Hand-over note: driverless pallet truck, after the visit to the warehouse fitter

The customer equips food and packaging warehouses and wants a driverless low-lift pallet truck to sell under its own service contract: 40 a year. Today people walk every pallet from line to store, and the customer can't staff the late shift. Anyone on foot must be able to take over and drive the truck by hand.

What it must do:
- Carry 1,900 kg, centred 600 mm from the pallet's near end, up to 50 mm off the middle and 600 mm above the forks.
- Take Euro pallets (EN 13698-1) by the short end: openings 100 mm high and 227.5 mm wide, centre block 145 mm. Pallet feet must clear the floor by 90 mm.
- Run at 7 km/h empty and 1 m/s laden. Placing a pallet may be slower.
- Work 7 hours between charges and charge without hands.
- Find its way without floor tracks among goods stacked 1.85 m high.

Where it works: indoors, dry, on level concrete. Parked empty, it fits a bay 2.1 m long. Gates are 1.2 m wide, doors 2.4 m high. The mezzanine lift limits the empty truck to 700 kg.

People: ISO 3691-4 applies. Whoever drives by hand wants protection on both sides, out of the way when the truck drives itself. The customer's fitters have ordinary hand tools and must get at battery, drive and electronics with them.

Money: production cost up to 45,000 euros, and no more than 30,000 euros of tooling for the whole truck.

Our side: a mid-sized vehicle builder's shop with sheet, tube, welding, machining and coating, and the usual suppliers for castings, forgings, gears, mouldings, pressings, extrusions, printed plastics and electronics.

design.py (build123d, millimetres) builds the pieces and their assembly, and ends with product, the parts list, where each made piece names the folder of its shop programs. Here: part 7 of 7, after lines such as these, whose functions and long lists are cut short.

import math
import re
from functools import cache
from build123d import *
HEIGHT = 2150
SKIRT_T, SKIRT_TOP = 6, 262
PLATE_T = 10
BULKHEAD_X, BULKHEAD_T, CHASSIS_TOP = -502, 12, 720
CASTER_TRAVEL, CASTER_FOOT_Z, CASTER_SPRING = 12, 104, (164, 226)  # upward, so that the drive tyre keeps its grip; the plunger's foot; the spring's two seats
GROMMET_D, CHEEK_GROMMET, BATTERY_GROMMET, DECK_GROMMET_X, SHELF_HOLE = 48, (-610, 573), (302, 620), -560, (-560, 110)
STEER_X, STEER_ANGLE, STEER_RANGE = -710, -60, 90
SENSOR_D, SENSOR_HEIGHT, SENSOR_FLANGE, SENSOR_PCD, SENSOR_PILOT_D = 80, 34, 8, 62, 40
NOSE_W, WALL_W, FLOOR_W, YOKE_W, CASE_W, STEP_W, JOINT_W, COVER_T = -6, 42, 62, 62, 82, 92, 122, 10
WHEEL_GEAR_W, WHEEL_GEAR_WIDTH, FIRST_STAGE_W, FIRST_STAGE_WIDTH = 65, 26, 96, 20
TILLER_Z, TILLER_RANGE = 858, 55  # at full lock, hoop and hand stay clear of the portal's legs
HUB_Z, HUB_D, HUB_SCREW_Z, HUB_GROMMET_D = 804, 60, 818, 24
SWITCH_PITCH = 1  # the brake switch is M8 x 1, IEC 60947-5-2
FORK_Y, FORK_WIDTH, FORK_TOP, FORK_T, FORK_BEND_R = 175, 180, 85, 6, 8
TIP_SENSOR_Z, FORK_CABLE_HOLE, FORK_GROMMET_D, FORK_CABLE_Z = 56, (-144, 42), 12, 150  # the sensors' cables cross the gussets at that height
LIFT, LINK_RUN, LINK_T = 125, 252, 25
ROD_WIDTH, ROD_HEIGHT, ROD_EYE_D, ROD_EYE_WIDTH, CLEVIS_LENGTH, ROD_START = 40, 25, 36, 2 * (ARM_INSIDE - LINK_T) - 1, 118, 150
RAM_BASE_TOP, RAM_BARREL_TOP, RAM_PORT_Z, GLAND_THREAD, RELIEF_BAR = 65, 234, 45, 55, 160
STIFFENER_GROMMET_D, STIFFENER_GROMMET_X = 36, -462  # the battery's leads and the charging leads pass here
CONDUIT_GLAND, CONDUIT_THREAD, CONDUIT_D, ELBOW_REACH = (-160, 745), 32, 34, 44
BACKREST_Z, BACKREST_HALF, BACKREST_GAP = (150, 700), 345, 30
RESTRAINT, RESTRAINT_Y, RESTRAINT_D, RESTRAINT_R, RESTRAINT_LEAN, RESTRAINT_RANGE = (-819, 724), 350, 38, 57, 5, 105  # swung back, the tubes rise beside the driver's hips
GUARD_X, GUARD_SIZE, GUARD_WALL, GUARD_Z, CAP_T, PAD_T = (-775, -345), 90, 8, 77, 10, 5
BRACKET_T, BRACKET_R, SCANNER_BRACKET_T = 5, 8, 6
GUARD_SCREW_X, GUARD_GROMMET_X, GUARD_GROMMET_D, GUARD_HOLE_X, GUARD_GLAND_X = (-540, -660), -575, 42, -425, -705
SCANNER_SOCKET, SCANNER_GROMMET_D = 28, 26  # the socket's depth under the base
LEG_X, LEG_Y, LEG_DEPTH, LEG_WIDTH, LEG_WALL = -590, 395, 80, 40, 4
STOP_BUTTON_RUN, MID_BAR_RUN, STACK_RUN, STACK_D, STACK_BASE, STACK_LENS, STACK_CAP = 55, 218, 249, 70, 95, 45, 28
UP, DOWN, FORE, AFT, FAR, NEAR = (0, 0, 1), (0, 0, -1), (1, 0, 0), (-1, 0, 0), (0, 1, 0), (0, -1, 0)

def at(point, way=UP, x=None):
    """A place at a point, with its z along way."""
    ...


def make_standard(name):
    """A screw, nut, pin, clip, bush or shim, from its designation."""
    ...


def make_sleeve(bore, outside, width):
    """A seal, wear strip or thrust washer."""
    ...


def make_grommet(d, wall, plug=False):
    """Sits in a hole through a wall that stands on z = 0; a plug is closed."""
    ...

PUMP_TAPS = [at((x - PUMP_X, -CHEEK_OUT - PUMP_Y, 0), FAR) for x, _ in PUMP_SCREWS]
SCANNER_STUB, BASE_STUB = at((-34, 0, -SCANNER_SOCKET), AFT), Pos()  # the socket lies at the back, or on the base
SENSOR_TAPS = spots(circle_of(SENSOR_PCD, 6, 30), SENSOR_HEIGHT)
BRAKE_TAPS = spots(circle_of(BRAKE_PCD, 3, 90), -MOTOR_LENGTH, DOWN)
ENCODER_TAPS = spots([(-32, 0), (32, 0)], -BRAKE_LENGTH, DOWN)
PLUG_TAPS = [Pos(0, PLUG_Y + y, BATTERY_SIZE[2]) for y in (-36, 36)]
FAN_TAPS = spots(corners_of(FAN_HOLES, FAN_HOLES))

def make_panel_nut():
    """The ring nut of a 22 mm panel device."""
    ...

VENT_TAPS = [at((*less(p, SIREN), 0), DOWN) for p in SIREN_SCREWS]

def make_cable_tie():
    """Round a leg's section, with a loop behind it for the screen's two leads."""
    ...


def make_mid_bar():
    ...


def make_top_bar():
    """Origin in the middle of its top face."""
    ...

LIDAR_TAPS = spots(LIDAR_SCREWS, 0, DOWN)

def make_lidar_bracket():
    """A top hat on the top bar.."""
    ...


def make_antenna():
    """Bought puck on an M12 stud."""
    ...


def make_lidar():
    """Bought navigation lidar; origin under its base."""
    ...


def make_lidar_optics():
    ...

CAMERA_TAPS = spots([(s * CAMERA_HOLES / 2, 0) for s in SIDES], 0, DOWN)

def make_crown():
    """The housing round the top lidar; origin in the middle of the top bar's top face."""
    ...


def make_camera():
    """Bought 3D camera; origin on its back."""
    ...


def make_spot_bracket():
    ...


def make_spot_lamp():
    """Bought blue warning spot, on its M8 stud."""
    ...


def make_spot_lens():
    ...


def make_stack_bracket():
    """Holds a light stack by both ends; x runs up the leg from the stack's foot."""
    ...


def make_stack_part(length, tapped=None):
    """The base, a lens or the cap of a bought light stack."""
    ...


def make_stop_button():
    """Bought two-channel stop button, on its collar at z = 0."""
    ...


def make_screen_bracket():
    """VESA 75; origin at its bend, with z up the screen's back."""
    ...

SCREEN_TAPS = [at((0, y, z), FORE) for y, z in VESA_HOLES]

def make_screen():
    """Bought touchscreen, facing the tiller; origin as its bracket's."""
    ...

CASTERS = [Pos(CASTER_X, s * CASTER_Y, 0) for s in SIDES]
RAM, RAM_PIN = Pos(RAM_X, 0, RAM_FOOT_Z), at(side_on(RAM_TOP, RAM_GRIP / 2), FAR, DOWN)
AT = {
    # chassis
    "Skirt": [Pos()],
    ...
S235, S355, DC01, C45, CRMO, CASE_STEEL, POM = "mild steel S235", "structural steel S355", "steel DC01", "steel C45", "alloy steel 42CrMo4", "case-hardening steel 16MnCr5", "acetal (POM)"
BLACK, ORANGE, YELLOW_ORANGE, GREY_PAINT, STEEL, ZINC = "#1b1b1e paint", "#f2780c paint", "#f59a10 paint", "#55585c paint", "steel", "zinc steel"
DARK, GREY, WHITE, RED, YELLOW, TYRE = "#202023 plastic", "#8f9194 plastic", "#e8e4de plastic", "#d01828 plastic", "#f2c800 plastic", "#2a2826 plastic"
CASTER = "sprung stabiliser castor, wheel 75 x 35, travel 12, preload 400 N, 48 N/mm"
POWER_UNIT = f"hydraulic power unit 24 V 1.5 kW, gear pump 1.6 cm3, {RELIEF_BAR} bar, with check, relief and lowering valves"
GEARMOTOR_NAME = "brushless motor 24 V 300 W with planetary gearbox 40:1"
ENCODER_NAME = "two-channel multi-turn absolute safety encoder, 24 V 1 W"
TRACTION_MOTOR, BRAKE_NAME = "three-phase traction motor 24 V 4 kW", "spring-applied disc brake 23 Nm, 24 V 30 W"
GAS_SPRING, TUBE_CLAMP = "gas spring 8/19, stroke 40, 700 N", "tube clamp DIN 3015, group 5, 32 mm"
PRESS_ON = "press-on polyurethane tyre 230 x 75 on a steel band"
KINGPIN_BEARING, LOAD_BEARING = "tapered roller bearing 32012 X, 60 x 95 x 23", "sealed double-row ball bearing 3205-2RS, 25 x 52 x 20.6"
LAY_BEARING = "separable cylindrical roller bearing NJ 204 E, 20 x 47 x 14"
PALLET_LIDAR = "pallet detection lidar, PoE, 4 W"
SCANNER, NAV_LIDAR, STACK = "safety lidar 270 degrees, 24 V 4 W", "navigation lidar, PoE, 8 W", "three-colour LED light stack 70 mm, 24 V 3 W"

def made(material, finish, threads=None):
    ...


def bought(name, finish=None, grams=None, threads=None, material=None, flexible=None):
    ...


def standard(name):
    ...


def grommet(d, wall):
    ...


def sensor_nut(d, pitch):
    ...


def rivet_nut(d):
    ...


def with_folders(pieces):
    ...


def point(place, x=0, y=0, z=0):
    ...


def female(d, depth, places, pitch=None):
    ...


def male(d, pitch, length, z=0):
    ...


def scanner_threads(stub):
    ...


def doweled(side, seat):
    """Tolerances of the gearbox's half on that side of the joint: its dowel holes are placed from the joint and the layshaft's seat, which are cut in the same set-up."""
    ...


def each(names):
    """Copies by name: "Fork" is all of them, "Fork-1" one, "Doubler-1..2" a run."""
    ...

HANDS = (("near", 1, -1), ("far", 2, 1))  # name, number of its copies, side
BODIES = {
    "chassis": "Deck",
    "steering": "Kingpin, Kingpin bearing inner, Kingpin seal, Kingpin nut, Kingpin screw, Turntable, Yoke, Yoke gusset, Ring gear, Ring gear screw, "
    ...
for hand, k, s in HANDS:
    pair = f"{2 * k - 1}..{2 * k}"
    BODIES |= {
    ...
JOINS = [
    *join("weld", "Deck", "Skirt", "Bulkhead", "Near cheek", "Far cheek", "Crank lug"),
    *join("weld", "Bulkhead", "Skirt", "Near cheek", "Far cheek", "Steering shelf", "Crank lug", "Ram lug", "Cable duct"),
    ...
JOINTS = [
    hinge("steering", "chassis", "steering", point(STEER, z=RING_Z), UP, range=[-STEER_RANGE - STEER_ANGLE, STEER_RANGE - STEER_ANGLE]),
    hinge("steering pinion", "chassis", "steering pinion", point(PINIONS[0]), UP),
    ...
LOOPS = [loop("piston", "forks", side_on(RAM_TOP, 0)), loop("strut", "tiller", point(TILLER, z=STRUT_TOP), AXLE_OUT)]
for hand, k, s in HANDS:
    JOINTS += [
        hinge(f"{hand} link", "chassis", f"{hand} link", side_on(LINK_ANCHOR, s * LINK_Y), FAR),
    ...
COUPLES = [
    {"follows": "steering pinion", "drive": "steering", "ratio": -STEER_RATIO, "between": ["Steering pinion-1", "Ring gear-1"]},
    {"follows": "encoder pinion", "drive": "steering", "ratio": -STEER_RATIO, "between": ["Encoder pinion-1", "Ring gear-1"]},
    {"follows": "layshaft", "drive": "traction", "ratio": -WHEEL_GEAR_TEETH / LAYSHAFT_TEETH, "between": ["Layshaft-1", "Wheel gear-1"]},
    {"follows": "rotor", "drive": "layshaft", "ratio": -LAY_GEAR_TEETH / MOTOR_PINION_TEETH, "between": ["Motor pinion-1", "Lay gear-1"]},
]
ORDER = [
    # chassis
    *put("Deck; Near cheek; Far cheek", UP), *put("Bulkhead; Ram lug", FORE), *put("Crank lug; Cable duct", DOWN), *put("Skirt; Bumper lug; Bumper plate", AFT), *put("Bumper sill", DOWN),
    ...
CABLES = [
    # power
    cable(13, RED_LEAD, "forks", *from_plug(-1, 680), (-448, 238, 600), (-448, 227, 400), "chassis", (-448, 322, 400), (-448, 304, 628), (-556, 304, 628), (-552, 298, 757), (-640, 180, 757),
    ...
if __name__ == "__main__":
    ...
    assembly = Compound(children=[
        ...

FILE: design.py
        *[place * make_cable_tie() for place in AT["Cable tie"]],  # Cable tie
        *[place * make_grommet(26, 3) for place in AT["Cap grommet"]],  # Cap grommet
        *[place * make_grommet(26, 3, True) for place in AT["Cap plug"]],  # Cap plug
        *[place * make_mid_bar() for place in AT["Mid bar"]],  # Mid bar
        *[place * make_standard("Bar screw") for place in AT["Bar screw"]],  # Bar screw
        *[place * make_top_bar() for place in AT["Top bar"]],  # Top bar
        *[place * make_lidar_bracket() for place in AT["Lidar bracket"]],  # Lidar bracket
        *[place * make_standard("Lidar bracket screw") for place in AT["Lidar bracket screw"]],  # Lidar bracket screw
        *[place * make_lidar() for place in AT["Lidar"]],  # Lidar
        *[place * make_lidar_optics() for place in AT["Lidar optics"]],  # Lidar optics
        *[place * make_standard("Lidar screw") for place in AT["Lidar screw"]],  # Lidar screw
        *[place * make_antenna() for place in AT["Antenna"]],  # Antenna
        *[place * make_crown() for place in AT["Crown"]],  # Crown
        *[place * make_standard("Crown washer") for place in AT["Crown washer"]],  # Crown washer
        *[place * make_standard("Crown screw") for place in AT["Crown screw"]],  # Crown screw
        *[place * make_camera() for place in AT["Camera"]],  # Camera
        *[place * make_standard("Camera screw") for place in AT["Camera screw"]],  # Camera screw
        *[place * make_spot_bracket() for place in AT["Spot bracket"]],  # Spot bracket
        *[place * make_standard("Spot bracket screw") for place in AT["Spot bracket screw"]],  # Spot bracket screw
        *[place * make_spot_lamp() for place in AT["Spot lamp"]],  # Spot lamp
        *[place * make_spot_lens() for place in AT["Spot lens"]],  # Spot lens
        *[place * make_standard("Spot nut") for place in AT["Spot nut"]],  # Spot nut
        *[place * make_stack_bracket() for place in AT["Stack bracket"]],  # Stack bracket
        *[place * make_standard("Stack bracket screw") for place in AT["Stack bracket screw"]],  # Stack bracket screw
        *[place * make_stack_part(STACK_BASE, DOWN) for place in AT["Stack base"]],  # Stack base
        *[place * make_stack_part(STACK_LENS) for place in AT["Green lamp"]],  # Green lamp
        *[place * make_stack_part(STACK_LENS) for place in AT["Red lamp"]],  # Red lamp
        *[place * make_stack_part(STACK_LENS) for place in AT["Blue lamp"]],  # Blue lamp
        *[place * make_stack_part(STACK_CAP, UP) for place in AT["Stack cap"]],  # Stack cap
        *[place * make_standard("Stack screw") for place in AT["Stack screw"]],  # Stack screw
        *[place * make_sleeve(22.3, 90, 1.5) for place in AT["Stop collar"]],  # Stop collar
        *[place * make_stop_button() for place in AT["Stop button"]],  # Stop button
        *[place * make_panel_nut() for place in AT["Stop button nut"]],  # Stop button nut
        *[place * make_grommet(36, LEG_WALL, True) for place in AT["Hole plug"]],  # Hole plug
        *[place * make_grommet(14, LEG_WALL) for place in AT["Leg grommet"]],  # Leg grommet
        *[place * make_screen_bracket() for place in AT["Screen bracket"]],  # Screen bracket
        *[place * make_standard("Screen bracket screw") for place in AT["Screen bracket screw"]],  # Screen bracket screw
        *[place * make_screen() for place in AT["Screen"]],  # Screen
        *[place * make_standard("Screen screw") for place in AT["Screen screw"]],  # Screen screw
    ])

    product = {
        "name": "Inovatica AGV autonomous pallet truck",
        "yearly": 40,
        "pieces": with_folders({
            # chassis
            "Skirt": made(S355, BLACK),
            "Deck": made(S355, BLACK),
            "Bulkhead": made(S355, BLACK),
            "Near cheek": made(S355, BLACK),
            "Far cheek": made(S355, BLACK),
            "Steering shelf": made(S355, BLACK),
            "Crank lug": made(S355, BLACK),
            "Ram lug": made(S355, BLACK),
            "Link stand": made(S355, BLACK),
            "Restraint bracket": made(S355, BLACK),
            "Clamp stand": made(S355, BLACK),
            "Lead stand": made(S355, BLACK),
            "Stay boss": made(S235, BLACK),
            "Steering stop": made(S235, BLACK),
            "Cover post": made(S235, BLACK),
            "Bumper lug": made(S355, BLACK),
            "Bumper plate": made(S355, BLACK),
            "Bumper step": made(S355, BLACK),
            "Bumper sill": made(S355, BLACK),
            "Cable duct": made(S235, BLACK),
            "Ultrasonic sensor": bought("ultrasonic sensor M18, 24 V 1 W", STEEL, 30, male(18, 1, 30)),

            "Ultrasonic nut": sensor_nut(18, 1),
            "Skirt grommet": grommet(SCANNER_GROMMET_D, SKIRT_T),
            "Guard grommet": grommet(GUARD_GROMMET_D, SKIRT_T + PAD_T + GUARD_WALL),
            "Caster mount": bought(CASTER, ZINC, 1600),
            "Caster spring": bought(CASTER, STEEL, 180, material="spring steel"),
            "Caster plunger": bought(CASTER, ZINC, 520),
            "Caster fork": bought(CASTER, ZINC, 1000),
            "Caster wheel": bought(CASTER, TYRE, 400, material="TPU"),
            "Caster screw": standard("Caster screw"),
            "Heat plate": made("aluminium 5052-H32", "aluminium"),
            "Heat plate screw": standard("Heat plate screw"),
            "Traction controller": bought("AC motor controller 24 V 350 A, CAN, with STO and brake output", GREY, 1900),
            "Steering drive": bought("brushless servo drive 24 V 40 A, CAN, with STO", GREY, 450),
            "Line contactor": bought("contactor 24 V 250 A with mirror contact", DARK, 600),
            "Pump contactor": bought("contactor 24 V 100 A", DARK, 400),
            "Main fuse": bought("fuse holder with 250 A main fuse and 15 A control fuse", DARK, 180),
            "Control gear screw": standard("Control gear screw"),
            "Power unit": bought(POWER_UNIT, "aluminium", 10000, female(10, 20, PUMP_TAPS)),
            "Pump screw": standard("Pump screw"),
            "Lift sensor": bought("inductive sensor M12, range 4 mm, 24 V 0.3 W", STEEL, 20, male(12, 1, 30)),
            "Sensor nut": sensor_nut(12, 1),
            "Plate grommet": grommet(GROMMET_D, PLATE_T),
            "Bulkhead grommet": grommet(GROMMET_D, BULKHEAD_T),
            # guards
            "Near guard": made(S235, BLACK),
            "Far guard": made(S235, BLACK),
            "Guard pad": made(S235, BLACK),
            "Guard cap": made(S235, BLACK),
            "Guard nose": made(S235, BLACK),
            "Guard screw": standard("Guard screw"),
            "Near scanner bracket": made(S355, BLACK),
            "Far scanner bracket": made(S355, BLACK),
            "Scanner shield": made(S355, BLACK),
            "Scanner bracket screw": standard("Scanner bracket screw"),
            "Scanner grommet": grommet(SCANNER_GROMMET_D, SCANNER_BRACKET_T),
            "Scanner cover": made(S355, BLACK),
            "Scanner shelf": made(S355, BLACK),
            "Scanner cover screw": standard("Scanner cover screw"),
            "Scanner": bought(SCANNER, WHITE, 400, scanner_threads(SCANNER_STUB)),
            "Bumper scanner": bought(SCANNER, WHITE, 400, scanner_threads(BASE_STUB)),
            "Scanner optics": bought(SCANNER, DARK, 100, material="PC"),
            "Scanner plug": bought("moulded M12 plug, 8 poles", DARK, 15, female(12, 8, [at((0, 0, 0), DOWN)], 1), "TPU"),
            "Scanner spacer": standard("Scanner spacer"),
            "Scanner screw": standard("Scanner screw"),
            "Junction box": made(DC01, BLACK),
            "Junction grommet": grommet(GROMMET_D, GUARD_WALL),
            "Terminal block": bought("two-tier terminal block, 48 ways, 24 V 20 A", GREY, 220, material="PA6"),
            "Portal switch": bought("4-port PoE Ethernet switch 24 V 4 W", GREY, 150),
            "Terminal screw": standard("Terminal screw"),
            "Junction cover": made(DC01, BLACK),
            "Junction screw": standard("Junction screw"),
            "Cable gland": bought("cable gland M25 x 1.5 for two cables", DARK, 25, male(25, 1.5, 8), "PA6"),
            # steering
            "Kingpin housing": made(C45, "blackened steel"),
            "Housing screw": standard("Housing screw"),
            "Kingpin bearing outer": bought(KINGPIN_BEARING, STEEL, 340),
            "Kingpin bearing inner": bought(KINGPIN_BEARING, STEEL, 250),
            "Kingpin seal": bought("felt ring 104 x 114 x 4.5", GREY, 3, material="felt"),
            "Kingpin nut": bought("lock nut KM12, M60 x 2", STEEL, 170, female(60, 11, [Pos(0, 0, 11)], 2)),
            "Dust cap": made(POM, DARK),
            "Kingpin": made(C45, STEEL),
            "Kingpin screw": standard("Kingpin screw"),
            "Turntable": made(S355, BLACK),
            "Yoke": made(S355, BLACK),
            "Yoke gusset": made(S355, BLACK),
            "Ring gear": made(C45, STEEL),
            "Ring gear screw": standard("Ring gear screw"),
            "Steering motor": bought(GEARMOTOR_NAME, BLACK, 4300),
            "Steering motor shaft": bought(GEARMOTOR_NAME, STEEL, 200),
            "Steering motor screw": standard("Steering motor screw"),
            "Steering key": standard("Steering key"),
            "Steering pinion": made(C45, STEEL),
            "Steering encoder": bought(ENCODER_NAME, "aluminium", 300),
            "Steering encoder shaft": bought(ENCODER_NAME, STEEL, 50),
            "Steering encoder screw": standard("Steering encoder screw"),
            "Encoder pinion": made(C45, STEEL),
            "Pinion set screw": standard("Pinion set screw"),
            "Column sleeve": made(S355, BLACK),
            "Stop lug": made(S355, BLACK),
            "Kingpin liner": bought("flanged nylon cable bushing 34 x 38 x 23", DARK, 8, material="PA6"),
            "Lead insert": bought("slit multi-cable insert, 32 mm", "black rubber", 12, material="rubber EPDM"),
            "Torque sensor": bought("flange torque sensor 100 Nm, bending 500 Nm, two channels, 24 V 1 W", STEEL, 720, female(6, SENSOR_FLANGE, SENSOR_TAPS)),
            "Sensor screw": standard("Sensor screw"),
            "Column": made(S355, BLACK),
            "Column flange": made(S355, BLACK),
            "Sleeve screw": standard("Sleeve screw"),
            # drive unit
            "Gear case": made("cast iron", GREY_PAINT),
            "Gear cover": made("cast iron", GREY_PAINT),
            "Case dowel": standard("Case dowel"),
            "Cover screw": standard("Cover screw"),
            "Yoke washer": standard("Yoke washer"),
            "Yoke screw": standard("Yoke screw"),
            "Plug ring": bought("sealing ring DIN 7603 A 10 x 14 x 1.5", "copper", 1, material="copper"),
            "Oil plug": standard("Oil plug"),
            "Breather": bought("gearbox breather M10", "brass", 15, male(10, 1.5, 8)),
            "Wheel axle": made(CRMO, STEEL),
            "Axle seal": bought("radial shaft seal 42 x 62 x 7", "black rubber", 25, material="rubber NBR"),
            "Axle bearing outer": bought("tapered roller bearing 32007, 35 x 62 x 18", STEEL, 130),
            "Axle bearing inner": bought("tapered roller bearing 32007, 35 x 62 x 18", STEEL, 90),
            "Wheel gear": made(CASE_STEEL, STEEL),
            "Axle spacer": made(C45, STEEL),
            "Tab washer": bought("tab washer MB5, DIN 5406", STEEL, 6, material=DC01),
            "Axle nut": bought("lock nut KM5, M25 x 1.5", STEEL, 30, female(25, 7, [Pos(0, 0, 7)], 1.5)),
            "Wheel hub": made("cast iron", GREY_PAINT),
            "Drive tyre": bought(PRESS_ON, TYRE, 970, material="TPU"),
            "Tyre band": bought(PRESS_ON, STEEL, 1430, material=S235),
            "Wheel screw": standard("Wheel screw"),
            "Layshaft": made(CASE_STEEL, STEEL),
            "Lay key": standard("Lay key"),
            "Lay gear": made(CASE_STEEL, STEEL),
            "Lay shim": standard("Lay shim"),
            "Lay bearing outer": bought(LAY_BEARING, STEEL, 80),
            "Lay bearing inner": bought(LAY_BEARING, STEEL, 30),
            "Traction motor": bought(TRACTION_MOTOR, "aluminium", 17000, female(6, 14, BRAKE_TAPS)),
            "Traction rotor": bought(TRACTION_MOTOR, STEEL, 8000, male(17, 1, 5.5, FIRST_STAGE_W - YOKE_W + 25)),
            "Motor screw": standard("Motor screw"),
            "Motor pinion": made(CASE_STEEL, STEEL),
            "Motor key": standard("Motor key"),
            "Motor nut": bought("lock nut KM3, M17 x 1", STEEL, 12, female(17, 5, [Pos(0, 0, 5)], 1)),
            "Brake": bought(BRAKE_NAME, ZINC, 2200, female(4, 10, ENCODER_TAPS)),
            "Brake hub": bought(BRAKE_NAME, STEEL, 70),
            "Brake disc": bought(BRAKE_NAME, "aluminium", 140),
            "Brake key": standard("Brake key"),
            "Brake circlip": standard("Brake circlip") | {"flexible": True},
            "Brake screw": standard("Brake screw"),
            "Motor encoder": bought("two-channel safety encoder 1024 lines, 5 V 0.5 W", DARK, 120),
            "Motor encoder screw": standard("Motor encoder screw"),
            # tiller
            "Tiller hub": made(S355, BLACK),
            "Hub grommet": grommet(HUB_GROMMET_D, 6),
            "Tiller ear": made(S355, BLACK),
            "Hub screw": standard("Hub screw"),
            "Tiller bush": standard("Tiller bush"),
            "Tiller sensor": bought("inductive switch M8 x 1, 24 V 0.3 W", STEEL, 8, male(8, SWITCH_PITCH, 16)),
            "Tiller sensor nut": sensor_nut(8, SWITCH_PITCH),
            "Tiller lug": made(S355, BLACK),
            "Tiller arm": made(S235, BLACK),
            "Tiller shield": made(DC01, BLACK),
            "Tiller pivot": standard("Tiller pivot"),
            "Tiller stop pin": standard("Tiller stop pin"),
            "Strut top pin": standard("Strut top pin"),
            "Strut foot pin": standard("Strut foot pin"),
            "Strut spacer": standard("Strut spacer"),
            "Gas spring": bought(GAS_SPRING, BLACK, 90),
            "Gas spring rod": bought(GAS_SPRING, "chrome", 50),
            "Tiller dome": made("PA12", DARK),
            "Dome screw": standard("Dome screw"),
            "Tiller hoop": made("PA12", "#e9e2d8 paint"),
            "Tiller head": made("PA12", "#9a9694 paint"),
            "Small rivet nut": rivet_nut(6),
            "Tiller washer": standard("Tiller washer"),
            "Tiller screw": standard("Tiller screw"),
            "Grip": made(POM, DARK),
            "Grip screw": standard("Grip screw"),
            "Thumb wheel": bought("Hall-effect thumb throttle, 5 V 0.1 W", GREY, 40, material="PA6"),
            "Key switch": bought("snap-in key switch 24 V 2 A", STEEL, 30),
            "Horn pad": bought("snap-in horn pad switch 24 V 2 A", "#f5a010 plastic", 45, material="ABS"),
            "Belly button": bought("snap-in reversing belly switch 24 V 2 A", RED, 45, material="ABS"),
            "Lift button": bought("snap-in button switch 24 V 2 A", GREY, 10, material="ABS"),
            # fork frame
            "Fork": made(S355, BLACK),
            "Fork nose": made("cast steel", BLACK),
            "Doubler": made(S355, BLACK),
            "Pivot boss": made(S355, BLACK),
            "Cable tube": made(S235, BLACK),
            "Heel web": made(S355, BLACK),
            "Web pad": made(S355, BLACK),
            "Heel wall": made(S355, BLACK),
            "Heel stop": made(S355, BLACK),
            "Heel gusset": made(S355, BLACK),
            "Fork tie": made(S355, BLACK),
            "Bay wall": made(S355, BLACK),
            "Bay floor": made(S355, BLACK),
            "Bay side": made(S355, BLACK),
            "Far bay side": made(S355, BLACK),
            "Apron": made(S355, BLACK),
            "Bay stiffener": made(S355, BLACK),
            "Stiffener grommet": grommet(STIFFENER_GROMMET_D, PLATE_T),
            "Ram rib": made(S355, BLACK),
            "Link lug": made(S355, BLACK),
            "Fork tip sensor": bought("photoelectric sensor M12, 24 V 0.5 W", STEEL, 20, male(12, 1, 30)),
            "Fork grommet": grommet(FORK_GROMMET_D, FORK_T),
            "Data plate": bought("self-adhesive data plate", "#dcdde2 plastic", 30, material="PET"),
            # lift linkage
            "Bell crank": made(S355, BLACK),
            "Torque tube": made(S355, BLACK),
            "Crank shaft": made(CRMO, STEEL),
            "Crank bush": standard("Crank bush"),
            "Shaft stop screw": standard("Shaft stop screw"),
            "Upper link": made(S355, BLACK),
            "Link bush": standard("Link bush"),
            "Ram bush": standard("Ram bush"),
            "Link pin": made(CRMO, STEEL),
            "Ram pin": made(CRMO, STEEL),
            "Ram pin screw": standard("Ram pin screw"),
            "Link clip": standard("Link clip"),
            "Lock pin": standard("Lock pin"),
            "Clevis": made(S355, ZINC, female(22, 34, [Pos(0, 0, CLEVIS_LENGTH)], 1.5)),
            "Clevis bush": standard("Clevis bush"),
            "Clevis pin": made(CRMO, "chrome"),
            "Rod nut": bought("thin nut M22 x 1.5", ZINC, 45, female(22, 11, [Pos(0, 0, 11)], 1.5)),
            "Rod end": made(S355, BLACK, male(22, 1.5, 44, -16)),
            "Push rod": made(S355, BLACK),
            "Rod eye": made(S355, BLACK),
            "Rod bush": standard("Rod bush"),
            "Rod pin": made(CRMO, "chrome"),
            "Rod spring pin": standard("Rod spring pin"),
            "Arm cheek": made(S355, BLACK),
            "Arm lug": made(S355, BLACK),
            "Arm bridge": made(S355, BLACK),
            "Arm bush": standard("Arm bush"),
            "Arm pivot": made(CRMO, "chrome"),
            "Pivot spring pin": standard("Pivot spring pin"),
            "Load axle": made(CRMO, "chrome"),
            "Axle spring pin": standard("Axle spring pin"),
            "Load wheel": bought("load roller 85 x 110, Vulkollan 95 Shore A on a steel core, 1,350 kg at 5 km/h", TYRE, 1800),
            "Load bearing outer": bought(LOAD_BEARING, STEEL, 115),
            "Load bearing inner": bought(LOAD_BEARING, STEEL, 65),
            "Load shim": standard("Load shim"),
            "Play shim": standard("Play shim"),
            "Load spacer": standard("Load spacer"),
            # ram
            "Ram eye": made(S355, BLACK),
            "Ram base": made(S355, BLACK),
            "Ram barrel": made(S355, BLACK, female(GLAND_THREAD, 20, [Pos(0, 0, RAM_BARREL_TOP)], 1.5)),
            "Piston": made(C45, "chrome"),
            "Ram gland": made("cast iron", STEEL, male(GLAND_THREAD, 1.5, 15, RAM_BARREL_TOP - 3)),
            "Wear strip": bought("split wear strip 40 x 43 x 9.8", GREY, 4, material="PTFE", flexible=True),
            "Piston seal": bought("piston lip seal 50 x 42 x 5.8", "blue rubber", 4, material="rubber NBR"),
            "Wiper": bought("wiper 40 x 46 x 3.8", "black rubber", 2, material="rubber NBR"),
            "Hose fitting": bought("hose fitting M14 x 1.5, ISO 9974-2, with burst valve", ZINC, 40, male(14, 1.5, 9.5, -2.5)),
            "Port seal": bought("profile sealing ring DIN 3869-14", "black rubber", 1, material="rubber NBR"),
            # battery
            "Battery": bought("lithium iron phosphate battery 24 V 200 Ah in a steel case, with fuse, protection, thermistor and switched charging terminal", GREY_PAINT, 95000, female(6, 12, PLUG_TAPS)),
            "Battery plug": bought("keyed battery connector 24 V 320 A", RED, 400, material="PC"),
            "Plug screw": standard("Plug screw"),
            "Battery retainer": made(S355, ZINC),
            "Retainer screw": standard("Retainer screw"),
            "Charging contacts": bought("charging contact pad, two poles, 24 V 100 A", DARK, 700, material="PA6"),
            "Contact screw": standard("Contact screw"),
            # covers
            "Hood": made("ABS", "#cfc0a8 plastic"),
            "Cowl": made("ABS", DARK),
            "Cowl hatch": made(DC01, BLACK),
            "Hatch screw": standard("Hatch screw"),
            "Drive fan": bought("fan 92 x 25, 24 V 6 W, 120 m3/h", DARK, 130, female(4, 12, FAN_TAPS), "PBT-GF30"),
            "Fan screw": standard("Fan screw"),
            "Lid": made("ABS", DARK),
            "Cover washer": bought("large washer ISO 7093, 6.4 x 18 x 1.6", "blackened steel", 3, material=S235),
            "Hood screw": standard("Hood screw"),
            "Cowl screw": standard("Cowl screw"),
            "Lid screw": standard("Lid screw"),
            "Isolator bracket": made(S235, BLACK),
            "Isolator": bought("battery isolator switch 24 V 250 A", RED, 200, male(22, 1.5, 14), "PA6"),
            "Isolator knob": bought("battery isolator switch 24 V 250 A", "#f5a010 plastic", 20, material="PA6"),
            "Isolator nut": bought("ring nut M22 x 1.5", DARK, 3, female(22, 6, [Pos(0, 0, 6)], 1.5), "PA6"),
            "Restraint shaft": made(S355, ZINC),
            "Restraint stop pin": standard("Restraint stop pin"),
            "Clamp half": bought("half of a " + TUBE_CLAMP, DARK, 45, material="PA6"),
            "Clamp cover": bought("cover plate of a " + TUBE_CLAMP, ZINC, 48, material=S235),
            "Clamp screw": standard("Clamp screw"),
            "Near restraint": made(S235, YELLOW_ORANGE),
            "Far restraint": made(S235, YELLOW_ORANGE),
            "Restraint pin": standard("Restraint pin"),
            "Tube plug": bought("ribbed plug for 38 x 2.5 tube", "black rubber", 9, material="TPE"),
            "Restraint pad": bought("rubber bumper section for 38 mm tube", "black rubber", 70, material="rubber EPDM"),
            # electronics box
            "Orange plate": made(S235, ORANGE),
            "Far orange plate": made(S235, ORANGE),
            "Plate screw": standard("Plate screw"),
            "Tray screw": standard("Tray screw"),
            "Vent screw": standard("Vent screw"),
            "Box cover screw": standard("Box cover screw"),
            "Siren": bought("siren 24 V 5 W", DARK, 150, female(6, 12, VENT_TAPS), "ABS"),
            "Fan": bought("filter fan 24 V 2 W", DARK, 120, female(6, 12, VENT_TAPS), "ABS"),
            "Conduit gland": bought("conduit gland M32 x 1.5", DARK, 40, male(CONDUIT_THREAD, 1.5, 12), "PA6"),
            "Conduit elbow": bought("conduit elbow M32 x 1.5", DARK, 70, male(CONDUIT_THREAD, 1.5, 12), "PA6"),
            "Gland nut": sensor_nut(CONDUIT_THREAD, 1.5),
            "Box cover": made(DC01, BLACK),
            "Clinch nut": standard("Clinch nut"),
            "Backrest spacer": bought("hexagon spacer M6 x 30, male and female", ZINC, 18, male(6, 1, 8) + female(6, 12, [Pos(0, 0, BACKREST_GAP)])),
            "Backrest": made(DC01, BLACK),
            "Backrest screw": standard("Backrest screw"),
            "Box floor": made(DC01, BLACK),
            "Box floor screw": standard("Box floor screw"),
            "Floor grommet": grommet(30, 3),
            "Pallet scanner": bought(PALLET_LIDAR, DARK, 400, scanner_threads(SCANNER_STUB)),
            "Pallet scanner optics": bought(PALLET_LIDAR, DARK, 100, material="PC"),
            "Pallet scanner screw": standard("Pallet scanner screw"),
            "Tray": made(DC01, ZINC),
            "Tray nut": standard("Tray nut"),
            "Tray grommet": grommet(50, 3),
            "DIN rail": bought("top-hat rail 35 x 7.5 x 560", ZINC, 190),
            "Rail screw": standard("Rail screw"),
            "Safety controller": bought("safety controller PL d, 24 V 8 W, with rail clip", YELLOW, 550, material="PC"),
            "Ethernet switch": bought("8-port PoE Ethernet switch 24 V 5 W, with rail clip", GREY, 400, material="PC"),
            "Radio": bought("WLAN client 24 V 6 W, with rail clip", GREY, 350, material="PC"),
            "Safety relay": bought("two-channel safety relay, 6 contacts 24 V 6 A, with rail clip", YELLOW, 300, material="PC"),
            "DC converter": bought("isolated DC converter 24 V to 24 V 10 A, with rail clip", GREY, 700, material="PC"),
            "Fuse block": bought("fuse terminal block 24 V 20 A, with rail clip", GREY, 200, material="PA6"),
            "Computer": bought("fanless industrial computer 24 V 45 W, CAN and Ethernet", "aluminium", 2200),
            "Computer screw": standard("Computer screw"),
            "Board standoff": standard("Board standoff"),
            "IO board": made("FR4", "green"),
            "Board screw": standard("Board screw"),
            # portal
            "Leg foot": made(S355, BLACK),
            "Foot screw": standard("Foot screw"),
            "Leg socket": made(S235, BLACK),
            "Leg riser": made(S235, BLACK),
            "Large rivet nut": rivet_nut(8),
            "Riser screw": standard("Riser screw"),
            "Leg stay": made(C45, BLACK),
            "Crush tube": standard("Crush tube"),
            "Stay washer": standard("Stay washer"),
            "Stay screw": standard("Stay screw"),
            "Near leg sleeve": made(S235, BLACK),
            "Far leg sleeve": made(S235, BLACK),
            "Near leg slant": made(S235, BLACK),
            "Far leg slant": made(S235, BLACK),
            "Near leg neck": made(S235, BLACK),
            "Far leg neck": made(S235, BLACK),
            "Leg cap": made(DC01, BLACK),
            "Cable tie": bought("cable tie 4.8 x 300", DARK, 2, material="PA6", flexible=True),
            "Cap grommet": grommet(26, 3),
            "Cap plug": bought("blanking grommet 26 x 3", "black rubber", 3, material="rubber EPDM"),
            "Mid bar": made(S235, BLACK),
            "Bar screw": standard("Bar screw"),
            "Top bar": made(S235, BLACK),
            "Lidar bracket": made(DC01, BLACK),
            "Lidar bracket screw": standard("Lidar bracket screw"),
            "Lidar": bought(NAV_LIDAR, WHITE, 1000, female(5, 12, LIDAR_TAPS)),
            "Lidar optics": bought(NAV_LIDAR, DARK, 200, material="PC"),
            "Lidar screw": standard("Lidar screw"),
            "Antenna": bought("WLAN puck antenna 2.4 and 5 GHz", DARK, 40, male(12, 1, 12), "ABS"),
            "Crown": made("PA12", DARK),
            "Crown washer": standard("Crown washer"),
            "Crown screw": standard("Crown screw"),
            "Camera": bought("3D camera, PoE, 6 W", DARK, 300, female(4, 8, CAMERA_TAPS)),
            "Camera screw": standard("Camera screw"),
            "Spot bracket": made(S355, BLACK),
            "Spot bracket screw": standard("Spot bracket screw"),
            "Spot lamp": bought("blue LED warning spot 24 V 6 W", BLACK, 220, male(8, 1.25, 13)),
            "Spot lens": bought("blue LED warning spot 24 V 6 W", "#1238d8 plastic", 20, material="PC"),
            "Spot nut": standard("Spot nut"),
            "Stack bracket": made(DC01, BLACK),
            "Stack bracket screw": standard("Stack bracket screw"),
            "Stack base": bought(STACK, DARK, 180, female(6, 12, [at((0, 0, 0), DOWN)]), "PC"),
            "Green lamp": bought(STACK, "#0c6a40 plastic", 70, material="PC"),
            "Red lamp": bought(STACK, "#e8401c plastic", 70, material="PC"),
            "Blue lamp": bought(STACK, "#1468c8 plastic", 70, material="PC"),
            "Stack cap": bought(STACK, DARK, 40, female(6, 12, [Pos(0, 0, STACK_CAP)]), "PC"),
            "Stack screw": standard("Stack screw"),
            "Stop collar": bought("stop button collar 90 mm", YELLOW, 10, material="PC"),
            "Stop button": bought("emergency stop switch 22 mm, 2 NC, 24 V 3 A", RED, 45, male(22, 1.5, 30), "PA6"),
            "Stop button nut": bought("ring nut M22 x 1.5", DARK, 3, female(22, 6, [Pos(0, 0, 6)], 1.5), "PA6"),
            "Hole plug": bought("blanking grommet 36 x 4", "black rubber", 5, material="rubber EPDM"),
            "Leg grommet": grommet(14, LEG_WALL),
            "Screen bracket": made(S355, BLACK),
            "Screen bracket screw": standard("Screen bracket screw"),
            "Screen": bought("15 inch touch panel PC 24 V 20 W, Ethernet, VESA 75", DARK, 3200, female(4, 9, SCREEN_TAPS)),
            "Screen screw": standard("Screen screw"),
        }),
        "bodies": {body: each(names) for body, names in BODIES.items()},
        "joins": JOINS,
        "joints": JOINTS,
        "loops": LOOPS,
        "couples": COUPLES,
        "stops": [
            {"joint": "lift", "at": 0, "between": ["Piston-1", "Ram base-1"]},
            {"joint": "lift", "at": LIFT, "between": ["Piston-1", "Ram gland-1"]},
            *[{"joint": "tiller", "at": end, "between": ["Tiller stop pin-1", "Tiller ear-1"]} for end in (0, TILLER_RANGE)],
            *[{"joint": "restraints", "at": end, "between": ["Restraint stop pin-1", "Restraint bracket-1"]} for end in (0, RESTRAINT_RANGE)],
            *[{"joint": f"{hand} suspension", "at": end, "between": [f"Caster plunger-{k}", f"Caster mount-{k}"]} for hand, k, _ in HANDS for end in (0, CASTER_TRAVEL)],
        ],
        "springs": [{"copy": f"Caster spring-{k}", "from": ["chassis", point(CASTERS[k - 1], z=CASTER_SPRING[1])], "to": [f"{hand} plunger", point(CASTERS[k - 1], z=CASTER_SPRING[0])]} for hand, k, _ in HANDS],
        # The payload stands over the load wheels, so the tyre's grip sets the laden speeds. With the forks up the safety controller allows 1.2 m/s drive end first and 0.3 m/s forks first,
        # and the ramps are 0.5 m/s2, half of what rocks a Euro pallet; the floor is level. The brake gives 4.2 kN, 17 % of the laden weight.
        "drives": [
            {"joint": "traction", "by": ["Traction motor-1", "Traction rotor-1"], "rated": 200, "peak": 500, "speed": 1110, "brake": True},
            {"joint": "steering", "by": ["Steering motor-1", "Steering motor shaft-1"], "rated": 150, "peak": 300, "speed": 90},
            {"joint": "lift", "by": ["Ram barrel-1", "Piston-1"], "rated": 28000, "peak": 28000, "speed": 38},  # 31.4 kN at the relief pressure, less a tenth for the seals
        ],
        "tools": [{"on": "Fork-1", "at": [BACKREST_GAP + 600, 0, FORK_TOP], "payload_kg": 1900}],
        "carries": [{"on": each("Fork"), "newtons": 18640}],
        "order": ORDER,
        "tolerances": {"Gear case": doweled(-1, FLOOR_W), "Gear cover": doweled(1, JOINT_W)},
        # Supply and wiring:
        # 24 V battery, 300 A peak: plug, isolator, 250 A main fuse, line contactor; 50 mm2 silicone cores. The charging contacts reach the battery's own terminal by 25 mm2.
        #   Traction motor 4 kW: traction controller 350 A; three 50 mm2 cores through the kingpin. The controller also works the pump contactor.
        #   The eight leads into the steering column are torsion cable for 360 degrees a metre. Clamped on the chassis, they twist 90 degrees each way, the phases over 330 mm.
        #   Lowering valve 24 V 1 A, shut without current: two cores from the cheek's terminal block. Its plus comes through the safety relay, and the traction controller switches its minus.
        #   Steering motor 300 W: steering drive 40 A. Pump motor 1.5 kW: pump contactor 100 A, 16 mm2.
        #   The feeds of steering drive and pump begin with in-line fuses of 30 and 100 A, and a multi-core cable is drawn to one of its terminals only
        # 24 V control rail, 10 A, its 0 V bonded to battery minus: 15 A control fuse, conduit, DC converter, fuse block. It feeds computer, switch, radio, safety controller and IO board,
        #   and goes back down the conduit to the junction box, for scanners, screen, portal switch and the cheek's terminal block with its sensors and the drive fan.
        # CAN, with a ground core: IO board (terminated), computer, conduit, traction controller, steering drive (terminated).
        # Ethernet: computer, radio, safety controller, pallet scanner (PoE) and, by the conduit, the portal switch with lidar and camera (PoE) and the screen. The radio's coax runs to the antenna in the crown.
        # IO board: light stacks and spots by the conduit; siren, fan and fork tip sensors.
        # Cheek's terminal block: brake, both encoders, torque sensor, tiller, its switch and the lift sensors. One channel of each goes on to its drive, and both to the safety controller.
        # Safety circuit: both stop buttons, the three safety scanners, ultrasonic sensors, encoders, key, belly button, tiller switch and lift sensors go to the safety controller, which picks
        #   the scanners' fields by speed and steering angle. Its relay opens the line contactor's coil, the STO inputs of both drives, the brake's coil and the lowering valve's coil,
        #   so that the brake falls in and the load stays up.
        "cables": CABLES,
        "show": [
            {"move": {"steering": -STEER_ANGLE}, "seconds": 1},
            {"move": {"traction": 360}, "seconds": 1.5},
            {"move": {"lift": LIFT}, "seconds": 1.5},
            {"move": {"steering": 110, "traction": 0}, "seconds": 1.5},
            {"move": {"lift": 0, "steering": 0}, "seconds": 1.5},
        ],
        "spec": {"grams": 615000, "volts": 24, "size": [None, None, HEIGHT], "loads": [{"in": "Ram barrel-1", "bar": RELIEF_BAR}],
                 "flows": [{"of": "hydraulic oil", "bar": RELIEF_BAR, "in": point(RAM, 0, -44, RAM_PORT_Z), "out": point(RAM, z=RAM_BASE_TOP - 2), "bore": 6}]},
    }
